To: carrier team
Subject: Kick-off, latent lifting carrier for the battery cover line

Our customer machines die-cast aluminium battery covers and wants the hand trolleys between stations gone. We need a driverless carrier that drives under a fixture tray, lifts it off its stand and takes it to the next station. The tray is part of the job. Volume is 200 a year.

**Load**
- 300 kg including the tray. Its centre of mass is up to 480 mm high and 100 mm from the tray's middle.
- Six covers a tray, each up to 350 x 400 mm and 2.3 kg, open below, with four 8.4 mm holes on 272 x 336 mm and a fifth, in a boss near the front edge, 27 mm off the middle. A cover laid back to front must not seat.

**Site**
- Stands hold the tray under its two sides: underside at 435 mm, 700 mm clear between legs. Lift it at least 15 mm clear, at 10 mm/s. It may stand 10 mm out of place.
- Stations take trays up to 1,300 x 1,000 mm.
- Lane crossings are 1,350 mm square. The carrier must change direction there with its load, at 40 degrees a second.
- Charging bays are 1,050 mm deep. It charges itself, and works five hours between charges.
- 1.0 m/s, ramps of 5%, floor up to 8 mm out of plane under the wheels.
- Coolant mist and aluminium chips.
- Codes mark the floor at each stop and the underside of each tray at its middle.

**Rules and service**
- ISO 3691-4 for driverless trucks; 25 mm finger gaps to ISO 13854.
- Carrier without tray: 200 kg at most, for the service hoist.
- One technician changes the battery or a drive wheel with the tray still on.

The maker is a machine integrator with a sheet-metal, welding and machining shop. It will not build large press or injection tools, and frames are welded by hand in jigs.

---

**1. What the numbers ask**

I allow 170 kg for the carrier, so 470 kg rolls, or 4.6 kN. Pulling away at 0.5 m/s² on the 5% ramp takes 231 N for the slope, 92 N for rolling at 2% and 235 N to accelerate: 558 N. The lift raises 300 kg plus about 40 kg of deck and mechanism, 3.3 kN. The load's offset adds a tilting moment of 2,943 N x 0.1 m = 294 N m.

**2. Six wheels on three pivots**

Two driven wheels at mid-length let the carrier spin on the spot. Four casters steady it.
- On a rigid frame, a floor 8 mm out of plane can lift a drive wheel.
- Sprung drive wheels must press on the floor with about 1.5 kN when loaded. The empty carrier weighs only 1.67 kN, so the same springs would leave 0.17 kN on four casters.

Instead, each drive wheel shares a rocker with a rear caster, and the front casters share a cross beam. The frame stands on three pivots, and grip grows with load. The rockers carry 4.6 x 325/497 = 3.0 kN, about half of it on the drive wheels. With the load centred, the ramp then needs a friction of 558/1,510 = 0.37.

A rocker's wheel and caster stand 228 mm out on average. With the load 100 mm to one side, the lighter rocker therefore keeps 1.51 - 0.294/0.455 = 0.86 kN at rest. Arms and beam are 20 mm S235 plate on 25 mm pins in sealed 6205 bearings. They meet polyurethane stop pads at 4 degrees.

**3. Wheel drives**

A 400 W servo gives 1.27 N m. Through a 25:1 right-angle hypoid reducer at 0.88 that is 28 N m, or 350 N at an 80 mm radius: 700 N for two wheels against 558 N. At 3,000 rpm the wheel runs at 1.0 m/s. The reducer's own bearings carry the wheel, a C45 hub with a moulded polyurethane tyre.

**4. A lift with an open middle**

The cameras must see the floor code and the tray code at the centre. One central screw would block both views and leave 294 N m to the guides. Four screws on four motors would hang the deck's level on control. So four Tr20x4 screws on a 280 mm circle are all turned by one hollow gear of 116 teeth.

- A 200 W servo drives it at 20:1 overall. 0.64 x 20 x 0.88 = 11.3 N m, which at a screw efficiency of 0.35 gives about 6 kN against 3.3 kN.
- 150 rpm on a 4 mm lead is 10 mm/s.
- The lead angle is 4 degrees, under the friction angle of about 6 for greased bronze on steel, so the screws hold the load without power. The servo's brake secures them against shaking.
- Two 25 mm columns in bronze bushes take side load, so the screws don't.

**5. The tray keeps its heading**

Six covers, three across and two deep, need a tray of 1,190 x 880 mm. Its diagonal is 1,480 mm, too long to turn in a 1,350 mm crossing. A slewing ring on the rising plate therefore lets the body turn under a still tray. The body spins within a radius of 520 mm over its bumpers.

The loaded tray's inertia is 300 x (1.19² + 0.88²)/12 = 55 kg m². Reaching 40 degrees a second in half a second takes 77 N m. The 70:1 reducer is held to 25 N m, and x 114/18 that gives 158 N m, which I rate at 150. Nothing wired turns with the deck, so there is no slip ring.

**6. Deck, pins and tray**

At the lower switch the pads stand at 402 mm and the tray pins at 424 mm, 11 mm under a tray on its stand. At the upper switch the pads reach 453 mm.

The deck is 12 mm 6061 aluminium. With the load 100 mm to one side, that side's pads carry 2.0 kN, 174 mm outside the ring's bolts. If only 260 mm of width works, the stress is 2,013 x 174/6,240 = 56 MPa. The plate yields at about 240 MPa, but every lift repeats that stress, so fatigue at the screw holes is still to be worked out.

Coned pins with a 2 mm tip radius enter sockets chamfered to a radius of 14.3 mm, so they find the tray from 12 mm off. One socket is a slot, so the pin spacing cannot bind. In each nest a 55 mm pin stands beside 43 mm posts. The boss of a reversed cover lands on it, which holds that end of the cover 12 mm high.

**7. Frame and skin**

An 8 mm S355 base plate carries a welded box of 4 mm walls round the lift. The box also holds the servo drives and cools them.

The end shells are vacuum-formed ABS. Both come off one tool and are routed differently, so they need no injection tool. Sides, lids and doors are bent or flat sheet. A sleeve under the deck runs inside a fixed ring and laps it by 8 mm at full lift, which keeps chips from the sides out of the gears.

**8. Power, safety and cables**

- A 48 V, 30 Ah lithium iron phosphate pack feeds the drives through a 40 A fuse, an isolator and two contactors.
- Two scanners, two bumper edges and two stop buttons act on a safety controller. A stop at 0.8 m/s² from 1.0 m/s takes 1/(2 x 0.8) = 0.625 m, and 0.15 m more to respond: 775 mm, inside a 950 mm field.
- The harness runs along both sides in clips. Wheel leads cross to the frame beside the pivots, where they move little. A hanging loop feeds the rising plate.

**Making, at 200 a year**
- Frame, rockers and beam: laser-cut plate, welded in jigs, powder-coated. The guide pads are milled after welding, because welding moves them.
- Lift base and rising plate: laser-cut, then bored, so that the gear centres hold.
- Screws, pins, hubs: turned. Gears: hobbed and induction-hardened.
- Shelves, skirts, panels: laser-cut and bent. Tray: aluminium plate and square tube, welded.
- Bought: servos, reducers, slewing ring, bearings, casters, battery, drives, scanners, switches, the deck's glass pane and plugs.

**Assembly**
1. Weld, mill and coat the frame. Lower in rockers and beam, and bolt their bearing seats.
2. Build the lift on the bench. Run the four nuts on by equal turns, then bolt the lift in.
3. Fit the guides, rising plate and slewing ring.
4. Fit shelves and harness, then shells, bumpers, scanners, panels and lids.
5. Bolt on the deck, with its pane and plugs in place. Fit the wheels from the side and the battery from the rear.

In service, wheels and battery come out the same way, each behind a cover with four screws.

**Check against the brief**

| Target | Verdict |
|---|---|
| 300 kg, 100 mm off centre, 480 mm high | Met at rest by the balance above; braking and curves to be tested |
| 1.0 m/s | Met forwards, but for 0.5 m/s down ramps; held to 0.3 m/s in reverse and under a stand. The customer has still to be asked whether these lower speeds will do |
| 5% ramp | Motors: met, 700 N against 558 N. Grip to be tested: with the load 100 mm to one side, the lighter drive wheel carries about 0.43 kN, and pulling away with equal force on both wheels would ask a friction of 279/430 = 0.65 of it; so on ramps, which the computer's map marks, the drives start at 0.1 m/s², which asks 185/430 = 0.43. A stop downhill at 0.8 m/s² takes 376 + 231 - 92 = 515 N, which asks 258/430 = 0.60; so the carrier goes down ramps at 0.5 m/s and stops there at 0.4 m/s², which asks 164/430 = 0.38 and takes 0.31 m |
| Floor 8 mm out of plane | Met: casters at their closest, 220 mm, tilt the beam 2.1 degrees, and the frame leans 1.1 the other way; 4 available |
| 15 mm clear of the stand | 18 mm by the unloaded sizes, but the deck bends by over 1 mm under an off-centre load, and tyres and pads give too; to be tested. A lean of 1.1 degrees takes 11 mm of it at the tray's edge, which misses the target: stations need a flat floor until the lift has 15 + 11 - 18 = 8 mm more stroke, plus that give; screws, nuts, columns and upper switch must be worked out for it. So must the sleeve, whose lap of 8 mm would be gone: a longer one needs room in the cover and walls under it |
| 10 mm/s; 40 degrees a second | Met: 150 rpm x 4 mm is 10 mm/s; 3,000/70 x 18/114 = 6.8 rpm is 40.6 degrees a second |
| 700 mm between legs | Met: 630 mm over the bumpers |
| Tray 1,300 x 1,000 mm | Met: 1,190 x 880 mm |
| Crossing 1,350 mm | Met: 1,190 mm, tray held square |
| Bay 1,050 mm | Met: 940 mm |
| Tray 10 mm out of place | Pins and sockets take 12 mm in all, which leaves 2 mm for the carrier's own docking error, and that can reach 9 mm. So the carrier first corrects its place by the tray camera, backing out for an error to the side, and the lift stays locked until that shows both pins less than 10 mm off their sockets. With 2 mm for the camera's error that makes 10 + 2 = 12 mm; to be tested |
| Six covers, reversed one refused | Met |
| 200 kg | About 170 kg estimated; to be weighed |
| Five hours, self-charging | 1,440 Wh allows 288 W on average. The 24 V side takes up to 120 W and rolling at 1.0 m/s 92/0.88 = 105 W, before other losses. Ramps, lifts and aged cells come on top, so the duty cycle has to be worked out with the customer; to be tested. Rear contacts take the charge |
| Finger gap 25 mm | Met under the deck at the lower switch: 29 mm over the fixed ring, 29.8 mm over screw heads, 32 mm over scanners. On the hard stop it is 2 mm less, and a loaded deck bends by over 1 mm. With ring and skirt 2 mm taller it would fall below 25 there; as they are, 27 mm less the bend remains, which is to be measured. Between tray and stand the gap closes as the tray is set down; that risk is still to be assessed. Each stand needs a light curtain that stops the lift; its link to the carrier has to be worked out. The model still lacks the curtain with its link, the lift's longer stroke named above, and the guard at stands and the filters or sealed housings named below; all of them must come before release |
| ISO 3691-4 | To be tested |
| Mist and chips | Bearings sealed, gears shut in from the sides. From above, chips would fall through the deck's 110 mm camera hole and its four grease holes, so a glass pane and rubber plugs close them; to be tested, as is the camera's reading through the pane. The side panels' vents still let mist and fine chips in to the drives and the bare distribution board; filters or sealed housings, and the cooling these leave, aren't in the model and have to be worked out before release |
| Service with the tray on | Battery: met, 15 kg and 206 x 144 mm, through a doorway of 212 x 148 mm. Drive wheel: it comes out sideways, but that side must be jacked up first; to be tested. A toe jack for a 20 mm gap comes with the carrier, and a 50 mm steel block to set beside it, in case the jack slips. Both go under the base plate's edge behind the wheel, where a painted arrow marks a notch in the side panel; without it the panel's 2 mm edge would take the load. The block raises that edge by 25 mm and the rocker's pivot by 19 mm, of which the freed wheel sinks 15 |

Weak spots that remain:
- The tray stands 280 mm beyond the bumper edges on each side, where no contact edge guards it. The scanner fields span it, in reverse too; for stands, whose legs would trip them, another guard has to be worked out.
- A turned tray's corner reaches 270 mm past the end bumpers. The scanner fields then grow by 300 mm, and the carrier does not dock.

design.py (build123d, millimetres) builds the pieces and their assembly, and ends with product, the parts list, where each made piece names the folder of its shop programs. Its other words: bodies: what moves as one, the first standing still; joins: how the copies of a body hold; joints: a tree, each at 0 in the pose drawn; stops: copies that meet at the end of a range; couples: gears, screws, belts and cables; rolls: how it runs on the floor; cables: drawn only; order: each copy with the way it comes from, and how far; show: about six seconds of the product at work; along: threaded on before the wire is fixed; carries: the load of its use; yearly: how many are made in a year; spec: the ratings, loads, sizes and flows of such a product; drives: what moves each axis; tools: tool points with their payload. Part 1 of 5:

FILE: design.py
"""Latent lifting AGV for 300 kg: two driven wheels on rockers, a four-screw lift and a turntable, under a fixture tray."""

import functools
import math

from build123d import *


SIDES = (-1, 1)  # left, right
X, Y, Z = Vector(1, 0, 0), Vector(0, 1, 0), Vector(0, 0, 1)
UP = (Align.CENTER, Align.CENTER, Align.MIN)
DOWN = (Align.CENTER, Align.CENTER, Align.MAX)
PITCH = {3: 0.5, 4: 0.7, 5: 0.8, 6: 1, 8: 1.25, 10: 1.5, 12: 1.75}  # ISO 261 coarse threads
CLEAR = {3: 3.4, 4: 4.5, 5: 5.5, 6: 6.6, 8: 9, 10: 11}  # ISO 273 medium clearance holes
CLINCH = {4: 5.4, 5: 6.4}  # holes for self-clinching nuts
LEAD_IN = 0.5  # chamfer of bores, spigots and shaft ends
EDGE_BREAK = 0.3  # comes off the cut edges that a hand meets
SLIP = 0.04  # comes off a spigot that slides into its bore
GRIP = 0.03  # comes off a bore that a bearing is pressed into, about N7
DOWEL_D, DOWEL_L, DOWEL_SUNK, REAMING = 8, 20, 13, 0.2  # ISO 2338; how deep one sits in a blind hole, and what the reamer takes
DIAMOND_D, DIAMOND_LAND, DIAMOND_FLANK, DIAMOND_H, DIAMOND_SHANK = 7.9, 1.5, 30, 6, 8  # a diamond pin's head takes 0.23 of error in the holes' distance each way
DIAMOND_TIGHT, DIAMOND_COLLAR_D, DIAMOND_COLLAR_T, DIAMOND_SEAT, DIAMOND_SUNK = 0.02, 11, 2, 12, 2.2  # its shank is p6, and its collar lies in a counterbore

# Skin
HALF_W, CORNER, CORNER_R = 300, 60, 24
HALF_L, SEAM = 440, 335  # half length, and where the end shells meet the side panels
BOTTOM, CREASE, TOP, LEAN = 25, 208, 286, 10  # the skin leans in above the crease
SHELL_T, PANEL_T, SHELL_BLEND, SHELL_GAP = 3, 2, 9, 0.5
DRAFT = 3  # on the shells' ledges and side returns
RECESS_X, RECESS_Y, LEDGE, RECESS_FLARE = 232, 375, 221, 15
BUMPER_H, BUMPER_T = 29, 12
BUMPER_OUT, SPACER_H = 15, 25  # the edges stand 10 ahead of the controls and 16 ahead of the charge contacts, and trip within 4.5
RAIL_T, RAIL_H, RAIL_BARB = 3, 24, 1.5
RAIL_SCREW_X, RAIL_SCREW_Z, EDGE_LEAD = (-195, -65, 65, 195), 43, 7  # behind the rubber
SHELL_SCREW_X, SHELL_SCREW_Z = 170, 255  # in the recess
HATCH_W, HATCH_H, HATCH_T, HATCH_LAP = 230, 164, 1.5, 18  # wheel inspection cover, down to the lower edge
HATCH_Z = BOTTOM + HATCH_H / 2
HATCH_SCREWS = [(u * (HATCH_W - HATCH_LAP) / 2, v * (HATCH_H - HATCH_LAP) / 2) for u in SIDES for v in SIDES]
VENT_Y, VENT_Z, VENT_PITCH = 205, 140, 12
JACK_Y, JACK_W, JACK_H = 205, 150, 6  # notches that bare the base plate's edge for a toe jack and a block; only the rear one of each side is marked and used
COVER_Y = 208  # where the upper cover meets the two service lids, whose screws lie open when the deck is turned across
COVER_SCREWS = [(s * 272, y) for s in SIDES for y in (-312, -170, 170, 312)] + [(s * 150, e * 356) for s in SIDES for e in SIDES]
GUARD_R, GUARD_H, GUARD_ARC = 200, 65, 359.8  # the fixed ring round the lift ends a finger's 25 mm under the lowest deck (ISO 13854)
SLEEVE_R, SLEEVE_H, SLEEVE_FLANGE, SLEEVE_PCD = 194, 88, 20, 364  # the deck's sleeve runs 4 inside that ring, and laps it by 8 at full lift

# End face: x and height of each fitting
SCREEN_AT, SCREEN_W, SCREEN_H, BEZEL_T, SCREEN_LAP, SCREEN_DEPTH = (20, 138), 198, 125, 7, 11, 28
SCREEN_SCREWS = [(u * (SCREEN_W / 2 - 5.5), v * (SCREEN_H / 2 - 5.5)) for u in SIDES for v in SIDES]
CONTROLS_AT, CONTROLS_W, CONTROLS_H, CONTROLS_T = (-147, 140), 114, 96, 1
RESET_AT, START_AT, SELECTOR_AT, ISOLATOR_AT, RELEASE_AT = (-178, 168), (-178, 122), (-136, 168), (-125, 122), (-143, 66)
BUTTON_D, BUTTON_HOLE, BUTTON_BACK = 22, 22.3, 26  # IEC 60947-5-1 panel hole
RELEASE_D, ISOLATOR_BACK, ISOLATOR_H, SELECTOR_H = 12, 38, 19, 16
GRILLE_AT, GRILLE_W, GRILLE_H, GRILLE_T, SPEAKER_DEPTH = (181, 170), 90, 58, 1, 28
GRILLE_SCREWS = [(u * (GRILLE_W / 2 - 7), v * (GRILLE_H / 2 - 7)) for u in SIDES for v in SIDES]
STOP_Z, LEGEND_W, LEGEND_H, LEGEND_T, LEGEND_LAP, STOP_SUNK, STOP_BACK = 170, 64, 74, 2, 4, 18, 40
LENS_OUT, LENS_UP, LENS_H, LENS_FOOT, LENS_HEAD, LENS_T, LENS_EDGE = 17, 42, 66, 36, 24, 7, 3
LIGHT_W, LIGHT_H, LIGHT_SCREW, BOARD_T, INSERT_D, INSERT_L = 20, 64, 24, 1.6, 4, 4
SCANNER_Y, SCANNER_W, SCANNER_D, SCANNER_H, HOOD_D, HOOD_H = -410, 70, 62, 22, 58, 42
SCANNER_Z = TOP + PANEL_T - SCANNER_H  # its top is flush with the lids, so the skirt stays a finger's 25 mm above it too (ISO 13854)
BRACKET_T, SCANNER_SCREWS_Y, SCANNER_SCREW_Z, BRACKET_SCREW = 3, (-15, 15), 12, (22, 244)
SCANNER_PLUGS, SCANNER_PLUG_D, SCANNER_PLUG_L, SCANNER_WAY = [(s * 11, 262) for s in SIDES], 12, 18, 18  # M12 sockets to IEC 61076-2-101
ANTENNA_Z, ANTENNA_W, ANTENNA_H, ANTENNA_T = 140, 20, 90, 2  # behind the plastic of two opposite corners
INLET_AT, INLET_D, INLET_BACK, INLET_CAP = (-152, 148), 28, 32, 15  # for charging by hand
CHARGE_AT, CHARGE_W, CHARGE_H, CHARGE_T, CHARGE_SCREW_Z, CHARGE_SCREW_SUNK = (176, 148), 90, 100, 15, 41, 7
CONTACT_W, CONTACT_H, CONTACT_T, CONTACT_Z, CONTACT_SCREW_X, CONTACT_SUNK, LUG_T, LUG_REACH, LUG_BARREL = 80, 18, 10, 17, 24, 8, 1.5, 10, 16
CHARGE_WAY = (60, 60, 8)  # behind the contacts, for their screws and leads
DOOR_Z, DOOR_W, DOOR_H, DOORWAY_W, DOORWAY_H = 130, 250, 154, 212, 148  # the battery's door, over the rear bumper
DOOR_SCREWS = [(u * 116, v * 60) for u in SIDES for v in SIDES]
DOOR_BUFFERS, DOOR_BUFFER_D, DOOR_BUFFER_L, DOOR_BUFFER_THREAD = [(s * 85, -50) for s in SIDES], 15, 30, 5  # squeezed by 2, they press the battery to the rear wall with 100 N

# Frame
BASE_T, WALL_T = 8, 4
BASE_Z = BOTTOM + BASE_T
BASE_X = HALF_W - PANEL_T - WALL_T
WALL_X, WALL_FRONT, WALL_REAR, WALL_TOP = 130, -225, 176, 280
SHELF_Z, SHELF_T, SHELF_FLANGE, UPRIGHT_X = 180, 3, 26, 200
SHELF_TOP = SHELF_Z + SHELF_T
POST_Y, POST_W, POST_TAB, POST_SCREW_X, PANEL_SCREW_Z = 310, 40, 40, 272, (70, 140)
POST_SCREWS = [(s * POST_SCREW_X, POST_Y + v * 10) for s in SIDES for v in SIDES]
WALL_SCREWS = [(s * 80, WALL_FRONT - 20) for s in SIDES]
KEEL_T, LUG_X, LUG_H, GUSSET_L, GUSSET_H = 6, 215, 21, 28, 36
WALL_WAY_AT, WALL_WAY = (-110, 225), (50, 70, 10)  # a cable way is width, height and corner radius

# Running gear
# The frame stands on three pivots. With 300 kg at a height of 480, it stays level at rest with that load 250 behind the middle, or 200 off it in any direction.
# For travel the load's centre lies within 120 of the turntable's axis, where the tray's pins put it, and the drives keep to 0.5 m/s2 in pulling away,
# 0.3 across in a curve and 0.8 in a stop; on ramps to 0.1 in pulling away and, going down at 0.5 m/s, to 0.4 in a stop. Every wheel then keeps 100 N or more, also in a stop in a curve or on a 5% slope.
WHEEL_D, WHEEL_W, TRACK, TYRE_T, WEB_AT, WEB_T = 160, 50, 520, 8, 10, 10
WHEEL_PILOT, WHEEL_PCD = 40, 70
RIM_GROOVES, RIM_GROOVE_W, RIM_GROOVE_DEPTH = (8, 36), 6, 1.5  # where each begins across the rim
AXLE_Z = WHEEL_D / 2
ROCKER_X, ROCKER_Y, PIVOT_Z, SWING = 200, 172, 90, 4
BEAM_Y, BEAM_X, CASTER_X, CASTER_Y = -325, 140, 195, 335
ARM_T, CARRIER_T, ARM_GAP = 20, 10, 2
CASTER_D, CASTER_H, TRAIL, CASTER_PLATE, CASTER_HOLES, CASTER_T, CASTER_WELL = 100, 125, 30, 96, 76, 6, 176
SEAT_T, SEAT_FOOT, SEAT_FOOT_H, SEAT_R, SEAT_SCREW, SEAT_DOWEL, SEAT_RELIEF = 20, 96, 17, 32, 40, 25, 46
PIVOT_BEARING = (25, 52, 15)  # 6205-2RS
PIN_HEAD, COLLAR_D, END_WASHER_T, END_THREAD = 5, 32, 5, 20
STACK = ARM_T / 2 + ARM_GAP + SEAT_T  # from the middle of an arm to the outer face of its seat
PIN_L = 2 * STACK - 1.5
BUFFER_D, BUFFER_H, ROCKER_BUFFER, BEAM_BUFFER = 20, 8, 62, 37  # 3 kN a mm: a loaded rocker stops within 5.2 degrees, before its servo meets the base
CASE_W, CASE_L, CASE_UP, CASE_DOWN, HYPOID, CASE_NECK, WHEEL_RATIO = 64, 96, 48, 42, 18, 80, 25
CASE_SCREWS, CASE_DOWELS = [(s * 22, y) for s in SIDES for y in (-36, -12, 12, 36)], [(s * 22, s * 24) for s in SIDES]
FENDER_X, FENDER_W, FENDER_Y, FENDER_H, FENDER_SCREW_Y = 268, 52, 94, 148, 108
GUIDE_Y, GUIDE_Z, GUIDE_SCREW_Y, GUIDE_SCREW_Z, LOOM_X, GUIDE_WAY = 112, 176, 12, 160, 220, (18, 66, 8)
CLIP_X, CLIP_Y, CLIP_D, CLIP_T, CLIP_SCREW = 266, (-250, 0, 194), 20, 2, 18  # each side's harness: on the front shelf, the wheel guard and the rear shelf
LOOM_D, LOOM_SCREW, ROCKER_CLIP_AT = 16, 16, (-93, 47)  # the smaller clips, for leads that flex
ANCHOR_W, ANCHOR_FOOT, ANCHOR_L, ANCHOR_NUT, ANCHOR_SCREWS = 30, 22, 68, 58, [(14, s * 8) for s in SIDES]
WALL_ANCHOR_AT, RISING_ANCHOR_AT = (-50, 215), (-45, 29)

# Servos and planetary reducers, 60 mm frame
SERVO_W, SERVO_PILOT, SERVO_PCD, SERVO_FLANGE, SHAFT_D, SHAFT_L, KEY_W = 60, 50, 70, 8, 14, 30, 5
SERVO_400, SERVO_200, POWER_PLUG, ENCODER_PLUG, PLUG_H = 140, 115, (10, 62), (-11, 16), 14
INPUT_L, SUN_D, SUN_L = 49, 12, 14  # from the motor flange to the first stage, and a planetary reducer's sun gear
REDUCER_L, REDUCER_PILOT, REDUCER_PCD, REDUCER_COLLAR, LIFT_RATIO, TURN_RATIO = 92, 40, 52, 5, 15, 70
TURN_PILOT, TURN_PCD, TURN_SHAFT_D = 50, 70, 16  # the turntable's reducer has the square flange and the taper roller bearings for an overhung pinion

# Lift and turntable
MODULE, BACKLASH, CENTRAL_TEETH, SCREW_TEETH, MOTOR_TEETH, RING_TEETH = 2, 0.1, 116, 24, 18, 114
GEAR_Z, GEAR_T, GEAR_HOLE_D, GEAR_LIP, PINION_T, PINION_HUB, PINION_HUB_D, SCREW_HUB_D = 60, 16, 36, 109, 18, 13, 28, 24
PINION_TIP = REDUCER_PILOT - 0.2  # so that the motor pinion passes through the pilot bore
SCREW_R = MODULE * (CENTRAL_TEETH + SCREW_TEETH) / 2
LIFT_MOTOR_Y = -MODULE * (CENTRAL_TEETH + MOTOR_TEETH) / 2
TURN_MOTOR_Y = MODULE * (RING_TEETH + MOTOR_TEETH) / 2
STROKE = (-2, 53)
LIFT_BASE_T, LIFT_BASE_X, LIFT_SCREWS, LIFT_DOWEL_X = 20, 127, [(s * 60, e * 114) for s in SIDES for e in SIDES], 108
LIFT_BASE_Z = BASE_Z + LIFT_BASE_T
SCREW_BEARING, GEAR_BEARING = (15, 35, 15.9), (90, 115, 13)  # 3202-2RS, 6818-2RS
RETAINER_D, RETAINER_T, RETAINER_PCD, SCREW_RELIEF, BASE_SCREW_SUNK = 58, 3, 47, 30, 8
SUPPORT_T, LOCK_WASHER_T, LOCK_NUT_T, LOCK_PITCH, LOCK_RELIEF = 1.5, 2, 7.6, 1, 2
SCREW_HUB = GEAR_Z - 1 - LIFT_BASE_Z - SUPPORT_T
HUB_PILOT, HUB_BORE, HUB_PCD, CAMERA_PLATE_T = 64, 56, 77, 5
CAMERA_W, CAMERA_H, CAMERA_LENS, CAMERA_EAR = 40, 40, 38, 28
LEAD_D, LEAD, LEAD_CORE, LEAD_ROOT, LEAD_TOP, LEAD_LENGTH = 20, 4, 15.5, 1.4, 376, 96  # Tr20x4, ISO 2904
LEAD_CHAMFER = 2.5  # both ends of the thread are chamfered to below its root
LEAD_END, LEAD_RELIEF, LOCK_D, KEY_Z, KEY_L, KEY_DEPTH, KEYWAY = 26, 10, 12, 65, 18, 3, 2.3
SCREW_SHOULDER, SCREW_STEP = GEAR_Z + PINION_T - 1, LIFT_BASE_Z - SCREW_BEARING[2] + 0.5
NUT_D, NUT_L, NUT_PILOT, NUT_FLANGE_D, NUT_FLANGE_T, NUT_PCD, NUT_BORE, NUT_ROOT = 30, 50, 5, 52, 10, 41, 16, 20.5
NUT_SINK = 2.5  # both mouths are countersunk past the thread's root; the upper one holds the grease
STAND_H, STAND_T, STAND_GAP, STAND_LEG, STAND_SCREWS = 42, 10, 74, 3, [(s * 47, y) for s in SIDES for y in (-32, -6)]
STAND_DOWELS = [(s * 47, -19) for s in SIDES]
RISING_Z, RISING_T, RISING_X, REDUCER_SCREW_SUNK = 337, 15, 129, 6.5
NUT_PHASE = (LEAD_TOP - LEAD_LENGTH + LEAD / 2 - RISING_Z) % LEAD
COLUMN_X, COLUMN_D, COLUMN_HEAD, COLUMN_PILOT, COLUMN_PILOT_L, COLUMN_SUNK = 100, 25, 36, 20, 3, 5
COLUMN_R = COLUMN_D / 2 - 0.04
BLOCK_Z, BLOCK_H, BLOCK_W, BLOCK_SCREWS = 195, 80, 72, [(s * 26, z) for s in SIDES for z in (12, 68)]
BUSH_D, BUSH_L, BUSH_FLANGE_D, BUSH_FLANGE_T, GUIDE_PAD_T, STOP_WASHER_T = 32, 28, 40, 4, 6, 8
GUIDE_PAD_RAW, GUIDE_PAD_FOOT, GUIDE_PAD_RUN_OUT = 8, 20, 2  # the plate that a pad is cut from, and how far pad and milled face run on below the block
COLUMN_SHOULDER = BLOCK_Z + BLOCK_H + BUSH_FLANGE_T - STROKE[0]
COLUMN_END = BLOCK_Z - BUSH_FLANGE_T - STROKE[1]
FORK_Y, FORK_Z, FORK_SCREW, FLAG_X, FLAG_Z, FLAG_H = -60, (205, 266), 9.5, 98, 205, 10
FLAG_SCREWS = [(FLAG_X + s * 7, FORK_Y + 15) for s in SIDES]
RING_H, RING_STEP, RING_RACE, RING_BORE, RING_INNER_PCD, RING_OUTER_PCD, RING_SCREW_SUNK = 30, 5, 172, 116, 146, 196, 9
ZERO_AT, ZERO_D = (-58, 154), 12

# Deck and tray
DECK_X, DECK_CUT, DECK_T, DECK_EDGE, SKIRT_H, SKIRT_T = 300, 38, 12, 4, 62, 2  # at its lowest the skirt stays a finger's 25 mm above covers, screw heads and scanners
DECK_Y, DECK_BORE, DECK_SINK = 420, 110, 18
PANE_D, PANE_T, GREASE_PLUG_L = 130, 3, 8  # they close the camera's hole and the grease holes against chips
DECK_Z = RISING_Z + RISING_T + RING_H
SKIRT_SCREWS = [(x, -DECK_Y + 16) for x in (-160, 160)] + [(s * (DECK_X - 16), y) for s in SIDES for y in (-320, -60)]
EYE_BOLTS, GREASE_D = [(s * 150, e * 150) for s in SIDES for e in SIDES], 7  # M10 threads to hoist the robot by (DIN 580), and holes for a grease gun
TRAY_Y, RUNNER_X = 440, 272
PAD_AT, PAD_W, PAD_L, PAD_T, PAD_R = [(s * RUNNER_X, e * 250) for s in SIDES for e in SIDES], 46, 170, 8, 12
TRAY_PIN_X, TRAY_PIN_D, TRAY_PIN_H, TRAY_PIN_PILOT, TRAY_PIN_SUNK, TRAY_PIN_TIP, TRAY_PIN_THREAD = 140, 20, 30, 14, 3, 4, 14
NUMBER_AT, NUMBER_W, NUMBER_H, NUMBER_T = (-137, 350), 88, 56, 1.5
TRAY_X, TRAY_T, TUBE, TUBE_T = 595, 8, 30, 3
SOCKET_W, SOCKET_PLAY, SOCKET_SLOT, SOCKET_LEAD_IN = 80, 0.6, 10, 4
TRAY_Z = DECK_Z + DECK_T + PAD_T
TRAY_TOP = TRAY_Z + TUBE + TRAY_T
NESTS = [(x, y) for x in (-402, 0, 402) for y in (-220, 220)]
NEST_POSTS = [(s * 136, e * 168) for s in SIDES for e in SIDES]
REST_D, REST_H, REST_TIP, REST_STUD, REST_NECK, REST_RELIEF = 16, 43, 8, 6, 4.6, 2
LOCATOR_AT, LOCATOR_W, LOCATOR_D, LOCATOR_H, LOCATOR_SEAT, LOCATOR_FORK, LOCATOR_SCREW = (27, -174), 46, 20, 24, 14, 22, 17
FOULING_AT, FOULING_D, FOULING_H = (-27, 172), 12, 55
CASTING_W, CASTING_L, CASTING_H, CASTING_T = 284, 370, 66, 3

# Electrics
BATTERY_W, BATTERY_L, BATTERY_H, BATTERY_PLAY = 206, 236, 144, 0.5
BATTERY_Z = DOOR_Z - BATTERY_H / 2
POLE_AT, POLE_D, POLE_H, DATA_AT = (62, 56), 22, 22, (62, 22)  # the keyed plugs on its rear face
BATTERY_SCREWS_X, CLAMP_SCREW_Z, CLAMP_W, CLAMP_REACH = (-60, 0, 60), 224, 160, 60
SLIDE_X, SLIDE_L, SLIDE_GUIDE = 78, 230, 20  # the rails that it slides on
GREASE_WAY = (64, 28, 8)  # in the rear wall, behind the battery: a brush reaches the central gear, which greases all five pinions
CLAMP_Z = BATTERY_Z + BATTERY_H + BATTERY_PLAY
DRIVE_L, DRIVE_W, DRIVE_H, DRIVE_SCREW, WHEEL_DRIVE_AT, LIFT_DRIVE_AT = 118, 76, 42, 55, (108, 230), (-180, 205)
DRIVE_PORTS = {"supply": -40, "motor": -20, "encoder": 0, "stop": 20, "bus": 40}
EAR_T = 3  # the foot flanges of the boxed units
BOXES = {  # shelf or base plate, centre, body, and half the distance of the two foot screws along x and y
    "Computer": ("front", (-15, -294), (150, 84, 50), (82, 0)),
    "Converter": ("front", (125, -286), (74, 74, 32), (0, 44)),
    "Safety relay": ("front", (212, -286), (68, 74, 58), (0, 44)),
    "Fuse holder": ("rear", (-150, 228), (64, 30, 34), (0, 22)),
    "Control fuse": ("rear", (232, 228), (40, 30, 22), (0, 22)),
    "Wi-Fi client": ("rear", (-230, 288), (70, 66, 28), (0, 40)),
    "Bus block": ("rear", (160, 218), (76, 40, 40), (45, 0)),
    "Precharge resistor": ("rear", (172, 251), (50, 16, 16), (31, 0)),
    "First contactor": ("rear", (226, 300), (44, 44, 50), (0, 30)),
    "Second contactor": ("rear", (160, 300), (44, 44, 50), (0, 30)),
    "Charge contactor": ("rear", (-160, 298), (44, 44, 50), (0, 30)),
    "Inertial unit": ("base", (-264, 180), (36, 40, 20), (0, 27)),
    "Brake chopper": ("base", (264, 180), (56, 80, 40), (0, 47)),
}
BOARD_AT, BOARD_W, BOARD_L, STANDOFF_L, STANDOFF_D = (-182, -286), 136, 100, 12, 4.2
BOARD_HOLES = [(u * (BOARD_W / 2 - 5), v * (BOARD_L / 2 - 5)) for u in SIDES for v in SIDES]
BOARD_PORTS = {  # sockets of the distribution board
    "front left light": (-46, -42), "front right light": (-32, -42), "panel": (-12, -42), "speaker": (8, -42), "screen": (22, -42), "supply": (42, -42),
    "rear left light": (-46, 42), "rear right light": (-32, 42), "drives": (10, 42), "computer": (38, 42), "safety": (61, 14), "battery": (-61, 14),
}
LIGHT_PORT = (0, -8)
FRONT_WINDOWS, REAR_WINDOWS, WINDOW_Z, SHELF_WAY = (-170, 0, 80), (-140, 140), 206, (44, 18, 8)


def tan(degrees):
    return math.tan(math.radians(degrees))


def frame(origin, z_dir, x_dir=None):
    """A place with its z along z_dir."""
    return Plane(origin=origin, z_dir=z_dir, x_dir=x_dir or (Y if abs(Vector(z_dir).X) > 0.9 else X)).location


def circle_of(pcd, count, first=0):
    return [(pcd / 2 * math.cos(math.radians(first + 360 * k / count)), pcd / 2 * math.sin(math.radians(first + 360 * k / count))) for k in range(count)]


def on_face(x, z, out=0):
    """A place on the end face, looking out of it."""
    return frame((x, -HALF_L - out, z), -Y)


def on_corner(side, z):
    """A place on the middle of a cut corner, looking out of it."""
    _, (x0, y0), (x1, y1) = end_line(0)[:2:-1]
    return frame((side * (x0 + x1) / 2, (y0 + y1) / 2, z), (side, -1, 0), (1, side, 0))


def lens_place(side):
    return on_corner(side, CREASE) * Rot(-LEAN, 0, 0) * Pos(side * LENS_OUT, LENS_UP)


def beside(points, by):
    """The line that runs parallel to a polyline, on its left."""
    ways = [(Vector(*b) - Vector(*a)).normalized() for a, b in zip(points, points[1:])]
    lefts = [Z.cross(way) for way in (ways[0], *ways, ways[-1])]
    return [tuple(Vector(*p) + (a + b) * by / (1 + a.dot(b)))[:2] for p, a, b in zip(points, lefts, lefts[1:])]


def end_line(inset, past=0, out=0):
    """The plan of an end shell from seam to seam, moved in by inset and run on past the seams; out carries its end face further along the corners."""
    side = HALF_W - (HALF_L - CORNER - SEAM) * tan(DRAFT)
    right = [(side - CORNER - out, -HALF_L - out), (side, CORNER - HALF_L), (HALF_W + past * tan(DRAFT), past - SEAM)]
    return beside([(-x, y) for x, y in right[::-1]] + right, inset)


def outline(points, plane=Plane.XY):
    """A face through corners (x, y), or (x, y, radius) where they are rounded."""
    area = sum(a[0] * b[1] - a[1] * b[0] for a, b in zip(points, [*points[1:], points[0]]))
    with BuildSketch(plane) as sketch:
        Polygon(*[p[:2] for p in points[:: 1 if area > 0 else -1]], align=None)
        for x, y, radius in (p for p in points if len(p) == 3):
            fillet(sketch.vertices().sort_by_distance((x, y, 0))[0], radius)
    return sketch.sketch


def both_halves(right):
    return [*right, *[(-p[0], *p[1:]) for p in right[::-1]]]


def folded(points, thickness, radius, plane=Plane.XY):
    """The section of a bent sheet: points follow one face, and the metal lies on their left."""
    one, other = list(points), beside(points, thickness)
    for k in range(1, len(points) - 1):
        a, b, c = (Vector(*p) for p in points[k - 1 : k + 2])
        turns_left = (b - a).cross(c - b).Z > 0
        one[k], other[k] = (*one[k], radius + thickness * turns_left), (*other[k], radius + thickness * (not turns_left))
    return outline(one + other[::-1], plane)


def section(points):
    """The half section (radius, z) of a turned piece."""
    return outline(points, Plane.XZ)


def holes(points, diameter, plane=Plane.XY, depth=None):
    with Locations(*[plane.location * Pos(x, y) for x, y in points]):
        Hole(diameter / 2, depth)


def tapped(points, size, depth, plane):
    """Blind threads, drilled two and a half pitches deeper."""
    holes(points, size, plane, depth)
    holes(points, round(size - PITCH[size] + 0.01, 1), plane, depth + 2.5 * PITCH[size])


def dowel_holes(points, plane):
    """Blind, reamed, and drilled a little deeper."""
    holes(points, DOWEL_D, plane, DOWEL_SUNK)
    holes(points, DOWEL_D - REAMING, plane, DOWEL_SUNK + 1)


def lead_ins(points, diameter, size):
    """Chamfers the mouths of holes in the face z = 0."""
    with Locations(*points):
        Cone(diameter / 2 + size, diameter / 2, size, align=UP, mode=Mode.SUBTRACT)


def round_the_end(profile):
    """A section (out from the rail's back, up from the shell's lower edge) swept round an end of the body."""
    line = end_line(0, out=BUMPER_OUT)
    back = Vector(*line[0]) - Vector(*line[1])
    with BuildPart() as strip:
        with BuildLine(Plane.XY.offset(BOTTOM)) as path:
            FilletPolyline(*line, radius=CORNER_R)
        sweep(outline(profile, Plane(frame((*line[0], BOTTOM), back, Z.cross(back)))), path.line)
    return strip.part


def spur(teeth, z=0, tip=None):
    """An involute gear of 20 degrees pressure angle, with a tooth on +x."""
    pitch_r, pressure = MODULE * teeth / 2, math.radians(20)
    base, root, tip = pitch_r * math.cos(pressure), pitch_r - 1.25 * MODULE, tip or pitch_r + MODULE
    roll = lambda r: math.tan(math.acos(min(base / r, 1))) - math.acos(min(base / r, 1))
    half = lambda r: (math.pi * MODULE / 2 - BACKLASH) / (2 * pitch_r) + roll(pitch_r) - roll(r)
    polar = lambda r, a: (r * math.cos(a), r * math.sin(a))
    radii = [max(base, root) + (tip - max(base, root)) * f for f in (0, 0.1, 0.3, 0.6, 1)]
    step = 2 * math.pi / teeth
    with BuildLine() as tooth:
        for side in SIDES:
            Spline(*[polar(r, side * half(r)) for r in radii])
            if root < base:
                Line(polar(root, side * half(base)), polar(base, side * half(base)))
        ThreePointArc(polar(tip, -half(tip)), (tip, 0), polar(tip, half(tip)))
        ThreePointArc(polar(root, half(root)), polar(root, step / 2), polar(root, step - half(root)))
    edges = [edge.rotate(Axis.Z, 360 * k / teeth) for k in range(teeth) for edge in tooth.edges()]
    return Face(Wire.combine(edges)[0]).moved(Pos(0, 0, z))


def thread_turn(root_r, open_r):
    """One turn of a 30 degree trapezoidal groove, LEAD_ROOT wide at its root."""
    mouth = LEAD_ROOT + 2 * abs(open_r - root_r) * tan(15)
    corners = [(root_r, 0, -LEAD_ROOT / 2), (open_r, 0, -mouth / 2), (open_r, 0, mouth / 2), (root_r, 0, LEAD_ROOT / 2)]
    return Solid.sweep(Face(Wire.make_polygon(corners)), Wire([Edge.make_helix(LEAD, LEAD, root_r)]), is_frenet=True)


SCREW_AT = circle_of(2 * SCREW_R, 4, 45)
RAIL_SECTION = [(u, BUMPER_H / 2 + s * v) for s in SIDES for u, v in ((0, RAIL_H / 2 - RAIL_BARB), (RAIL_T / 2, RAIL_H / 2 - RAIL_BARB), (RAIL_T / 2, RAIL_H / 2), (RAIL_T, RAIL_H / 2))[::-s]]
GEAR_HOLES = circle_of(172, 8)
CASTER_AT = [(s * CASTER_X, CASTER_Y) for s in SIDES] + [(s * BEAM_X, BEAM_Y) for s in SIDES]
CASTER_SCREWS = [(u * CASTER_HOLES / 2, v * CASTER_HOLES / 2) for u in SIDES for v in SIDES]
PIVOTS = [frame((s * ROCKER_X, ROCKER_Y, PIVOT_Z), X * s, Y * s) for s in SIDES] + [frame((0, BEAM_Y, PIVOT_Z), -Y)]
SEATS = [pivot * Rot(0, turn, 0) * Pos(0, 0, STACK - SEAT_T) for pivot in PIVOTS for turn in (0, 180)]
SEAT_SCREWS = [tuple((seat * Pos(s * SEAT_SCREW, 0, SEAT_T / 2)).position)[:2] for seat in SEATS for s in SIDES]
SEAT_DOWELS = [tuple((seat * Pos(s * SEAT_DOWEL, 0, SEAT_T / 2)).position)[:2] for seat in SEATS[0:4:2] for s in SIDES]  # each rocker's outer seat; the inner one follows the pin
BUFFER_AT = [(s * ROCKER_X, ROCKER_Y + e * ROCKER_BUFFER) for s in SIDES for e in SIDES] + [(s * BEAM_BUFFER, BEAM_Y) for s in SIDES]
FENDER_SCREWS = [(s * FENDER_X, e * FENDER_SCREW_Y) for s in SIDES for e in SIDES]
BASE_DOWELS = [(s * LIFT_DOWEL_X, 0) for s in SIDES] + SEAT_DOWELS
TRAY_STUDS = [(x + u, y + v) for x, y in NESTS for u, v in (*NEST_POSTS, FOULING_AT)]
ANCHORS = [frame((-WALL_X, *WALL_ANCHOR_AT), X, -Y), frame((*RISING_ANCHOR_AT, RISING_Z), -Z)]  # the two ends of the lift's hanging loop
ANCHOR_HOLES = [[(anchor * Pos(*p)).position for p in ANCHOR_SCREWS] for anchor in ANCHORS]


# Frame


def make_base_plate():
    end = HALF_L - SHELL_T - 1
    with BuildPart() as plate:
        extrude(outline(both_halves([(BASE_X - CORNER, -end, 26), (BASE_X, CORNER - end, 26), (BASE_X, end - CORNER, 26), (BASE_X - CORNER, end, 26)])), BASE_T)
        case_x, case_y = ROCKER_X - CASE_W / 2 - 5, CASE_L / 2 + 8
        tyre_in, tyre_y = (TRACK - WHEEL_W) / 2 - 3, AXLE_Z - 4
        well = [(case_x, case_y, 6), (tyre_in, case_y, 4), (tyre_in, tyre_y, 5), (HALF_W + 10, tyre_y, 5)]  # open to the side, where the wheel comes off
        for side in SIDES:
            extrude(outline([(side * x, y, r) for x, y, r in well] + [(side * x, -y, r) for x, y, r in well[::-1]]), BASE_T, mode=Mode.SUBTRACT)
        holes(CASTER_AT, CASTER_WELL)
        holes([(0, 0)], 70)  # the floor camera's view
        holes(SCREW_AT, 32)  # room for the lock nuts
        holes(SEAT_SCREWS + LIFT_SCREWS, 8)
        holes(BASE_DOWELS, DOWEL_D)
        holes(BUFFER_AT, 6)
        holes(FENDER_SCREWS, 5)
        holes(box_screws("base"), 4)
    return plate.part


def make_side_wall():
    """x runs along the robot, y is the height above the floor."""
    with BuildPart() as wall:
        with BuildSketch():
            add(outline([(WALL_FRONT, BASE_Z), (WALL_REAR, BASE_Z), (WALL_REAR, WALL_TOP, 6), (WALL_FRONT, WALL_TOP, 6)]))
            with Locations(WALL_WAY_AT):
                RectangleRounded(*WALL_WAY, mode=Mode.SUBTRACT)
        extrude(amount=WALL_T)
        holes([(y, BLOCK_Z + z) for y, z in BLOCK_SCREWS], CLEAR[8])
        holes([(FORK_Y + s * FORK_SCREW, z) for s in SIDES for z in FORK_Z], 3)
        holes([(WHEEL_DRIVE_AT[0] + s * DRIVE_SCREW, WHEEL_DRIVE_AT[1]) for s in SIDES] + [(LIFT_DRIVE_AT[0], LIFT_DRIVE_AT[1] + s * DRIVE_SCREW) for s in SIDES], 4)
        holes([(GUIDE_Y + s * GUIDE_SCREW_Y, GUIDE_SCREW_Z) for s in SIDES], 4)
        holes([(p.Y, p.Z) for p in ANCHOR_HOLES[0]], 4)
    return wall.part


def guide_pad_blank():
    """y is upward from the middle of the guide block, z = 0 on the wall."""
    with BuildPart() as pad:
        with Locations((0, -GUIDE_PAD_FOOT / 2)):
            add(rounded_plate(BLOCK_W, BLOCK_H + GUIDE_PAD_FOOT, GUIDE_PAD_RAW, 3))
        holes([(y, z - BLOCK_H / 2) for y, z in BLOCK_SCREWS], CLEAR[8])
    return pad.part


def make_guide_pad():
    """Welded inside a side wall. The frame is then set on two pins in the lift's dowel holes, a steady grips the raw feet, and a long end mill cuts both pads from above."""
    with BuildPart() as pad:
        add(guide_pad_blank())
        with Locations((0, 0, GUIDE_PAD_T)):
            Box(2 * BLOCK_W, BLOCK_H + 2 * GUIDE_PAD_RUN_OUT, GUIDE_PAD_RAW, align=UP, mode=Mode.SUBTRACT)
    return pad.part


def make_front_wall():
    flange_x, flange = 100, 32
    with BuildPart() as wall:
        extrude(folded([(WALL_T, BASE_Z), (WALL_T, SHELF_Z), (-flange, SHELF_Z)], WALL_T, WALL_T, Plane.YZ), WALL_X, both=True)
        with BuildSketch(Plane.XZ):
            with Locations(*[(s * (flange_x + 25), SHELF_Z + 13) for s in SIDES]):
                RectangleRounded(50, 50, 3)
        extrude(amount=2 * flange, both=True, mode=Mode.SUBTRACT)
        holes([(x, y - WALL_FRONT) for x, y in WALL_SCREWS], 4)
    return wall.part


def make_rear_wall():
    with BuildPart() as wall:
        extrude(outline(both_halves([(WALL_X, BASE_Z), (WALL_X, WALL_TOP)])), WALL_T)
        with BuildSketch():
            with Locations((0, GEAR_Z + GREASE_WAY[1] / 2)):
                RectangleRounded(*GREASE_WAY)
        extrude(amount=WALL_T, mode=Mode.SUBTRACT)
        holes([(x, CLAMP_SCREW_Z) for x in BATTERY_SCREWS_X], CLINCH[5])
    return wall.part


def make_keel():
    """Carries the cross beam's load to the front wall."""
    reach = WALL_FRONT - BEAM_Y - STACK - 22
    with BuildPart() as keel:
        extrude(outline([(0, 0), (0, 120), (-10, 120, 4), (-reach, 25, 4), (-reach, 0)]), KEEL_T)
    return keel.part


def make_gusset():
    """Carries a rocker's load from the base plate into the corner of side wall and rear wall."""
    with BuildPart() as gusset:
        extrude(outline([(WALL_T, 0), (GUSSET_L, 0), (GUSSET_L, 10, 4), (10, GUSSET_H, 4), (0, GUSSET_H), (0, WALL_T)]), KEEL_T / 2, both=True)
    return gusset.part


def make_battery_rail():
    """A Z section that carries the battery above the bumper and guides its side; x = 0 in the battery's middle."""
    ledge, side = BATTERY_Z - BASE_Z - SHELF_T, BATTERY_W / 2 + BATTERY_PLAY + SHELF_T
    with BuildPart() as rail:
        extrude(folded([(SLIDE_X, 0), (SLIDE_X, ledge), (side, ledge), (side, ledge + SLIDE_GUIDE)], SHELF_T, SHELF_T, Plane.XZ), SLIDE_L / 2, both=True)
    return rail.part


def make_post():
    with BuildPart() as post:
        extrude(folded([(WALL_T, BOTTOM), (WALL_T, SHELF_Z), (WALL_T - POST_TAB, SHELF_Z)], WALL_T, WALL_T, Plane.XZ), POST_W / 2, both=True)
        holes([(0, z) for z in PANEL_SCREW_Z], 4, Plane.YZ)
        holes([(x - BASE_X, y - POST_Y) for x, y in POST_SCREWS if x > 0], 4, Plane.XY.offset(SHELF_Z))
    return post.part


def make_front_lug():
    with BuildPart() as lug:
        extrude(outline(both_halves([(LUG_X, 0), (LUG_X, LUG_H, 3)])), WALL_T)
        holes([(x, RAIL_SCREW_Z - BASE_Z) for x in RAIL_SCREW_X], 4)
        holes([(0, RAIL_SCREW_Z - BASE_Z)], EDGE_LEAD)
    return lug.part


def make_rear_lug():
    """Its two ears frame the battery's doorway; the wide one also takes the charger's push."""
    (x, z), door, jamb = CHARGE_AT, DOOR_Z - BASE_Z, DOORWAY_W / 2
    wide, top = x + CHARGE_WAY[0] / 2 + 2 * WALL_T, door + DOORWAY_H / 2
    with BuildPart() as lug:
        with BuildSketch():
            add(outline([(wide, 0), (wide, top, 6), (jamb, top, 4), (jamb, LUG_H, 4), (-jamb, LUG_H, 4), (-jamb, top, 4), (-jamb - 22, top, 4), (-jamb - 22, door - 10, 10), (-jamb - 60, LUG_H, 10), (-LUG_X, LUG_H, 3), (-LUG_X, 0)]))
            with Locations((x, z - BASE_Z)):
                RectangleRounded(*CHARGE_WAY, mode=Mode.SUBTRACT)
        extrude(amount=WALL_T)
        holes([(u, RAIL_SCREW_Z - BASE_Z) for u in RAIL_SCREW_X], 4)
        holes([(0, RAIL_SCREW_Z - BASE_Z)], EDGE_LEAD)
        holes([(x, z - BASE_Z + s * CHARGE_SCREW_Z) for s in SIDES] + [(u, door + v) for u, v in DOOR_SCREWS], 4)
    return lug.part


# Rockers, cross beam and wheels


def heel(buffer_at):
    """The underside of an arm. It rises from under the pivot, so that it lands flat on a buffer at the end of its swing."""
    low, reach = (BASE_Z + BUFFER_H - PIVOT_Z) / math.cos(math.radians(SWING)), buffer_at + BUFFER_D / 2 + 4
    return [(-reach, low + reach * tan(SWING), 3), (0, low), (reach, low + reach * tan(SWING), 3)]


def pivot_bore():
    holes([(0, 0)], PIVOT_BEARING[0])


def make_rocker_arm():
    drive, caster = AXLE_Z + CASE_UP + CARRIER_T - PIVOT_Z, CASTER_H + CARRIER_T - PIVOT_Z
    wheel_x, caster_x, under = -ROCKER_Y, CASTER_Y - ROCKER_Y, heel(ROCKER_BUFFER)
    with BuildPart() as arm:
        extrude(outline([(wheel_x - 38, drive), (wheel_x + 58, drive, 5), (wheel_x + 58, 20, 20), *under, (under[-1][0], -8, 20), (caster_x - 54, caster - 16, 8), (caster_x - 54, caster, 4), (caster_x + 30, caster),
                         (caster_x + 30, caster + 12, 4), (caster_x + 12, caster + 22, 10), (caster_x - 68, caster + 22, 30), (36, 28, 30), (-36, 28, 30), (wheel_x + 82, drive + 24, 16), (wheel_x - 24, drive + 24, 8), (wheel_x - 38, drive + 12, 4)]), ARM_T / 2, both=True)
        pivot_bore()
        holes([ROCKER_CLIP_AT], 4)
    return arm.part


def make_cross_beam():
    caster, (_, middle, end) = CASTER_H + CARRIER_T - PIVOT_Z, heel(BEAM_BUFFER)
    right = [end, (end[0], -26, 20), (BEAM_X - 54, caster - 16, 8), (BEAM_X - 54, caster, 4), (BEAM_X + 30, caster), (BEAM_X + 30, caster + 10, 4), (BEAM_X + 12, caster + 20, 10), (60, caster + 20, 20), (22, 38, 20)]
    with BuildPart() as beam:
        extrude(outline([middle, *both_halves(right)]), ARM_T / 2, both=True)
        pivot_bore()
    return beam.part


def make_drive_plate():
    """Drilled and reamed after welding, from the arm's pivot bore: a dowel and a diamond pin set the wheel's toe."""
    with BuildPart() as plate:
        with BuildSketch():
            RectangleRounded(CASE_W, CASE_L, 5)
        extrude(amount=CARRIER_T)
        holes(CASE_SCREWS, CLEAR[8])
        holes(CASE_DOWELS, DOWEL_D)
        holes(CASE_DOWELS[1:], DIAMOND_SEAT, depth=DIAMOND_SUNK)  # takes the diamond pin's collar
    return plate.part


def make_caster_plate():
    with BuildPart() as plate:
        with BuildSketch():
            RectangleRounded(CASTER_PLATE, CASTER_PLATE, 10)
        extrude(amount=CARRIER_T)
        holes(CASTER_SCREWS, 8)
    return plate.part


def make_bearing_seat():
    """The bearing goes in from the outer face, z = SEAT_T, against a shoulder."""
    outside, width, sole = PIVOT_BEARING[1] - GRIP, PIVOT_BEARING[2], BASE_Z - PIVOT_Z
    with BuildPart() as seat:
        extrude(outline(both_halves([(SEAT_FOOT / 2, sole), (SEAT_FOOT / 2, sole + SEAT_FOOT_H), (SEAT_R, sole + SEAT_FOOT_H), (SEAT_R, SEAT_R, 20)])), SEAT_T)
        revolve(section([(0, 0), (SEAT_RELIEF / 2, 0), (SEAT_RELIEF / 2, SEAT_T - width), (outside / 2, SEAT_T - width), (outside / 2, SEAT_T - LEAD_IN), (outside / 2 + LEAD_IN, SEAT_T), (0, SEAT_T)]), mode=Mode.SUBTRACT)
        holes([(s * SEAT_SCREW, SEAT_T / 2) for s in SIDES], CLEAR[8], Plane.XZ)
        pins = [(s * SEAT_DOWEL, SEAT_T / 2) for s in SIDES]
        dowel_holes(pins, Plane.XZ.offset(-sole))
        holes(pins, DIAMOND_SEAT, Plane.XZ.offset(-sole), DIAMOND_SUNK)  # at both, so that it serves left and right
    return seat.part


def make_pivot_pin():
    """z = 0 under the head. It ends short of the far bearing's face, so that the end washer clamps the stack."""
    r, length = PIVOT_BEARING[0] / 2 - 0.01, PIN_L
    with BuildPart() as pin:
        revolve(section([(0, PIN_HEAD), (COLLAR_D / 2 - LEAD_IN, PIN_HEAD), (COLLAR_D / 2, PIN_HEAD - LEAD_IN), (COLLAR_D / 2, 0), (r, 0), (r, 1 - length), (r - 1, -length), (0, -length)]))
        tapped([(0, 0)], 8, END_THREAD, Plane.XY.offset(-length))
    return pin.part


def bush(bore, outside, length):
    with BuildPart() as ring:
        revolve(section([(bore / 2, 0), (outside / 2 - LEAD_IN, 0), (outside / 2, LEAD_IN), (outside / 2, length - LEAD_IN), (outside / 2 - LEAD_IN, length), (bore / 2 + LEAD_IN, length), (bore / 2, length - LEAD_IN)]))
    return ring.part


def make_pivot_spacer():
    return bush(PIVOT_BEARING[0] + 0.2, COLLAR_D, STACK - PIVOT_BEARING[2] - ARM_T / 2)


def make_end_washer():
    with BuildPart() as washer:
        Cylinder(COLLAR_D / 2, END_WASHER_T, align=UP)
        holes([(0, 0)], CLEAR[8])
    return washer.part


def rim_line():
    """The hub's rim from face to face, with the two grooves that the tyre keys into."""
    rim, floor = AXLE_Z - TYRE_T, AXLE_Z - TYRE_T - RIM_GROOVE_DEPTH
    return [(rim, 0), *[p for z in RIM_GROOVES for p in ((rim, z), (floor, z), (floor, z + RIM_GROOVE_W), (rim, z + RIM_GROOVE_W))], (rim, WHEEL_W)]


def make_wheel_hub():
    """The rim is knurled between its grooves, then blasted and primed, so that the tyre bonds and keys to it."""
    inside, pilot = AXLE_Z - TYRE_T - 6, WHEEL_PILOT / 2
    with BuildPart() as hub:
        revolve(section([(pilot + LEAD_IN, WEB_AT), (inside, WEB_AT, 1), (inside, 0), *rim_line(), (inside, WHEEL_W), (inside, WEB_AT + WEB_T, 1), (pilot, WEB_AT + WEB_T), (pilot, WEB_AT + LEAD_IN)]))
        holes(circle_of(WHEEL_PCD, 6), CLEAR[8])
    return hub.part


def make_tyre():
    with BuildPart() as tyre:
        revolve(section([(AXLE_Z, 0, 4), (AXLE_Z, WHEEL_W, 4), *rim_line()[::-1]]))
    return tyre.part


def make_wheel_guard():
    foot = FENDER_SCREW_Y + 10
    with BuildPart() as guard:
        extrude(folded(both_halves([(FENDER_Y - 50, FENDER_H), (FENDER_Y, FENDER_H - 50), (FENDER_Y, 0), (foot, 0)][::-1])[::-1], PANEL_T, PANEL_T, Plane.YZ), FENDER_W / 2, both=True)
        holes([(0, s * FENDER_SCREW_Y) for s in SIDES], CLEAR[5])
        holes([(CLIP_X + CLIP_SCREW - FENDER_X, 0)], CLINCH[4])
    return guard.part


def make_cable_guide():
    """Holds a rocker's cables where they cross to the frame, beside the pivot."""
    out = LOOM_X - WALL_X - WALL_T
    with BuildPart() as guide:
        extrude(folded([(out + 15, 0), (0, 0), (0, GUIDE_SCREW_Z - GUIDE_Z - 8)], PANEL_T, PANEL_T, Plane.XZ), 40, both=True)
        with BuildSketch():
            with Locations((out, 0)):
                RectangleRounded(*GUIDE_WAY)
        extrude(amount=-PANEL_T, mode=Mode.SUBTRACT)
        holes([(s * GUIDE_SCREW_Y, GUIDE_SCREW_Z - GUIDE_Z) for s in SIDES], CLEAR[4], Plane.YZ)
    return guide.part


def make_loom_anchor():
    """Carries the clip at one end of the loop that feeds the rising plate; z = 0 under its foot."""
    with BuildPart() as anchor:
        extrude(folded([(0, ANCHOR_L), (0, 0), (ANCHOR_FOOT, 0)], PANEL_T, PANEL_T, Plane.XZ), ANCHOR_W / 2, both=True)
        holes(ANCHOR_SCREWS, CLEAR[4])
        holes([(0, ANCHOR_NUT)], CLINCH[4], Plane.YZ)
    return anchor.part


# Lift and turntable


def seat_cut(bore, depth, top, through):
    """A bearing seat with its lead-in and the smaller hole under its shoulder."""
    with BuildPart() as cut:
        revolve(section([(0, 0), (through / 2, 0), (through / 2, top - depth), (bore / 2, top - depth), (bore / 2, top - LEAD_IN), (bore / 2 + LEAD_IN, top), (0, top)]))
    return cut.part

def make_lift_base():
    nose = LIFT_MOTOR_Y - 44
    top = Plane.XY.offset(LIFT_BASE_T)
    with BuildPart() as base:
        with BuildSketch():
            add(outline(both_halves([(60, nose, 10), (76, -LIFT_BASE_X - 2, 10), (LIFT_BASE_X, -LIFT_BASE_X - 2, 26), (LIFT_BASE_X, LIFT_BASE_X + 2, 26)])))
            with Locations((0, -82), (0, 82)):
                SlotOverall(84, 46, mode=Mode.SUBTRACT)
            with Locations((-74, 0), (74, 0)):
                SlotOverall(100, 36, rotation=90, mode=Mode.SUBTRACT)
            with Locations(*[(s * WALL_X, 0) for s in SIDES]):
                RectangleRounded(2 * GUIDE_PAD_T + 6, BLOCK_W + 20, 4, mode=Mode.SUBTRACT)  # to pass the guide pads on its way in
        extrude(amount=LIFT_BASE_T)
        holes([(0, 0)], HUB_PILOT)
        with Locations(*SCREW_AT):
            add(seat_cut(SCREW_BEARING[1], SCREW_BEARING[2], LIFT_BASE_T, SCREW_RELIEF), mode=Mode.SUBTRACT)
        tapped([(x + u, y + v) for k, (x, y) in enumerate(SCREW_AT) for u, v in circle_of(RETAINER_PCD, 3, 45 + 90 * k)], 4, 7, top)
        tapped(circle_of(HUB_PCD, 4, 45), 5, 12, top)
        tapped([(x, LIFT_MOTOR_Y + y) for x, y in STAND_SCREWS], 6, 11, top)
        pins = [(x, LIFT_MOTOR_Y + y) for x, y in STAND_DOWELS]
        dowel_holes(pins, top)
        holes(pins[1:], DIAMOND_SEAT, top, DIAMOND_SUNK)
        holes(LIFT_SCREWS, CLEAR[8])
        holes(LIFT_SCREWS, 15, top, BASE_SCREW_SUNK)
        holes([(s * LIFT_DOWEL_X, 0) for s in SIDES], DOWEL_D)
        holes([(LIFT_DOWEL_X, 0)], DIAMOND_SEAT, depth=DIAMOND_SUNK)
    return base.part


def make_bearing_retainer():
    with BuildPart() as retainer:
        Cylinder(RETAINER_D / 2, RETAINER_T, align=UP)
        holes([(0, 0)], 30)
        holes(circle_of(RETAINER_PCD, 3), CLEAR[4])
    return retainer.part


def lift_screw_blank():
    """z is the height above the floor. From the top: Tr20x4, shank, seat of pinion and bearing, M12x1."""
    r, core, seat, lock = LEAD_D / 2, LEAD_D / 2 - LEAD_CHAMFER, SCREW_BEARING[0] / 2 - 0.005, LOCK_D / 2
    run_out, shoulder, step = LEAD_TOP - LEAD_LENGTH, SCREW_SHOULDER, SCREW_STEP
    with BuildPart() as screw:
        revolve(section([(0, LEAD_END), (lock - 1, LEAD_END), (lock, LEAD_END + 1), (lock, step - LOCK_RELIEF), (lock - 0.8, step - LOCK_RELIEF), (lock - 0.8, step), (seat - LEAD_IN, step), (seat, step + LEAD_IN), (seat, shoulder), (r, shoulder),
                         (r, run_out - LEAD_RELIEF), (core, run_out - LEAD_RELIEF), (core, run_out), (r, run_out + LEAD_CHAMFER), (r, LEAD_TOP - LEAD_CHAMFER), (core, LEAD_TOP), (0, LEAD_TOP)]))
    return screw.part


def make_lift_screw():
    """The keyseat is set from the thread by a gauge nut, so that the four screws are alike."""
    with BuildPart() as screw:
        add(lift_screw_blank())
        with Locations(*[(0, 0, LEAD_TOP - LEAD * k) for k in range(LEAD_LENGTH // LEAD + 2)]):
            add(thread_turn(LEAD_CORE / 2, LEAD_D / 2 + 0.5), mode=Mode.SUBTRACT)
        with BuildSketch(Plane.YZ.offset(SCREW_BEARING[0] / 2 - KEY_DEPTH)):  # keyseat to DIN 6885
            with Locations((0, KEY_Z)):
                SlotOverall(KEY_L, KEY_W, rotation=90)
        extrude(amount=KEY_W, mode=Mode.SUBTRACT)
    return screw.part


def lift_nut_blank():
    """z = 0 on the flange face that carries the rising plate."""
    bore, r, low, mouth = NUT_BORE / 2, NUT_D / 2, NUT_PILOT - NUT_L, NUT_BORE / 2 + NUT_SINK
    with BuildPart() as nut:
        revolve(section([(bore, low + NUT_SINK), (mouth, low), (r - LEAD_IN, low), (r, low + LEAD_IN), (r, -NUT_FLANGE_T), (NUT_FLANGE_D / 2, -NUT_FLANGE_T), (NUT_FLANGE_D / 2, 0),
                         (r - SLIP / 2, 0), (r - SLIP / 2, NUT_PILOT - LEAD_IN), (r - LEAD_IN, NUT_PILOT), (mouth, NUT_PILOT), (bore, NUT_PILOT - NUT_SINK)]))
    return nut.part


def make_lift_nut():
    """Its holes are set from the thread on a threaded mandrel: run on by the same turns, the four nuts stand level."""
    with BuildPart() as nut:
        add(lift_nut_blank())
        with Locations(*[(0, 0, NUT_PHASE + LEAD * k) for k in range((NUT_PILOT - NUT_L) // LEAD - 1, NUT_PILOT // LEAD + 2)]):
            add(thread_turn(NUT_ROOT / 2, NUT_BORE / 2 - 0.5), mode=Mode.SUBTRACT)
        holes(circle_of(NUT_PCD, 4), 5)
    return nut.part


def keyed_bore(bore):
    """A bore with a keyway to DIN 6885 on +x."""
    with BuildSketch() as sketch:
        Circle(bore / 2)
        Rectangle(bore / 2 + KEYWAY, KEY_W, align=(Align.MIN, Align.CENTER))
    return sketch.sketch


def make_screw_pinion():
    """The keyway lies under a tooth; the four go into mesh with their keys all pointing one way."""
    with BuildPart() as pinion:
        Cylinder(SCREW_HUB_D / 2, SCREW_HUB, align=UP)
        extrude(spur(SCREW_TEETH, SCREW_HUB), PINION_T, dir=Z)
        extrude(keyed_bore(SCREW_BEARING[0]), SCREW_HUB + PINION_T, mode=Mode.SUBTRACT)
    return pinion.part


def reducer_pinion(bore):
    with BuildPart() as pinion:
        Cylinder(PINION_HUB_D / 2, PINION_HUB, align=UP)
        extrude(spur(MOTOR_TEETH, PINION_HUB, PINION_TIP / 2), PINION_T, dir=Z)
        extrude(keyed_bore(bore), PINION_HUB + PINION_T, mode=Mode.SUBTRACT)
        holes([(0, PINION_HUB / 2)], 5, Plane.XZ.offset(-PINION_HUB_D / 2), PINION_HUB_D / 2)
    return pinion.part


def make_motor_pinion():
    return reducer_pinion(SHAFT_D)


def make_turn_pinion():
    return reducer_pinion(TURN_SHAFT_D)


def make_central_gear():
    outside, width = GEAR_BEARING[1] - GRIP, GEAR_BEARING[2]
    with BuildPart() as gear:
        extrude(spur(CENTRAL_TEETH), GEAR_T, dir=Z)
        revolve(section([(0, 0), (outside / 2 + LEAD_IN, 0), (outside / 2, LEAD_IN), (outside / 2, width), (GEAR_LIP / 2, width), (GEAR_LIP / 2, GEAR_T), (0, GEAR_T)]), mode=Mode.SUBTRACT)
        holes(GEAR_HOLES, GEAR_HOLE_D)
    return gear.part


def make_gear_hub():
    seat, shoulder, pilot = GEAR_BEARING[0] / 2 - 0.005, GEAR_Z - LIFT_BASE_Z, (HUB_PILOT - SLIP) / 2
    top = shoulder + GEAR_BEARING[2] - 0.1
    with BuildPart() as hub:
        revolve(section([(HUB_BORE / 2, -4), (pilot - LEAD_IN, -4), (pilot, LEAD_IN - 4), (pilot, 0), (seat + 4, 0), (seat + 4, shoulder), (seat, shoulder), (seat, top - LEAD_IN), (seat - LEAD_IN, top), (HUB_BORE / 2, top)]))
        holes(circle_of(HUB_PCD, 4, 45), CLEAR[5])
    return hub.part


def make_camera_plate():
    """Clamps the central bearing's inner ring and carries the floor camera."""
    with BuildPart() as plate:
        Cylinder(GEAR_BEARING[0] / 2 + 4, CAMERA_PLATE_T, align=UP)
        holes([(0, 0)], CAMERA_LENS + 1)
        holes(circle_of(HUB_PCD, 4, 45), CLEAR[5])
        holes([(s * CAMERA_EAR, 0) for s in SIDES], 4)
    return plate.part


def make_motor_stand():
    """A bridge over the lift pinion, on the reducer's axis; its nose reaches over the central gear. A dowel and a diamond pin hold the centres of their mesh."""
    with BuildPart() as stand:
        extrude(outline(both_halves([(57, -41, 6), (57, 6, 6), (36, 6, 7), (36, 33, 14)])), STAND_H)
        Box(STAND_GAP, 100, STAND_H - STAND_T, align=UP, mode=Mode.SUBTRACT)
        with Locations((0, STAND_LEG, 0)):
            Box(120, 40, STAND_H - STAND_T, align=(Align.CENTER, Align.MIN, Align.MIN), mode=Mode.SUBTRACT)
        holes([(0, 0)], REDUCER_PILOT)
        holes(circle_of(REDUCER_PCD, 4, 45) + STAND_SCREWS, CLEAR[6])
        holes(STAND_DOWELS, DOWEL_D)
    return stand.part
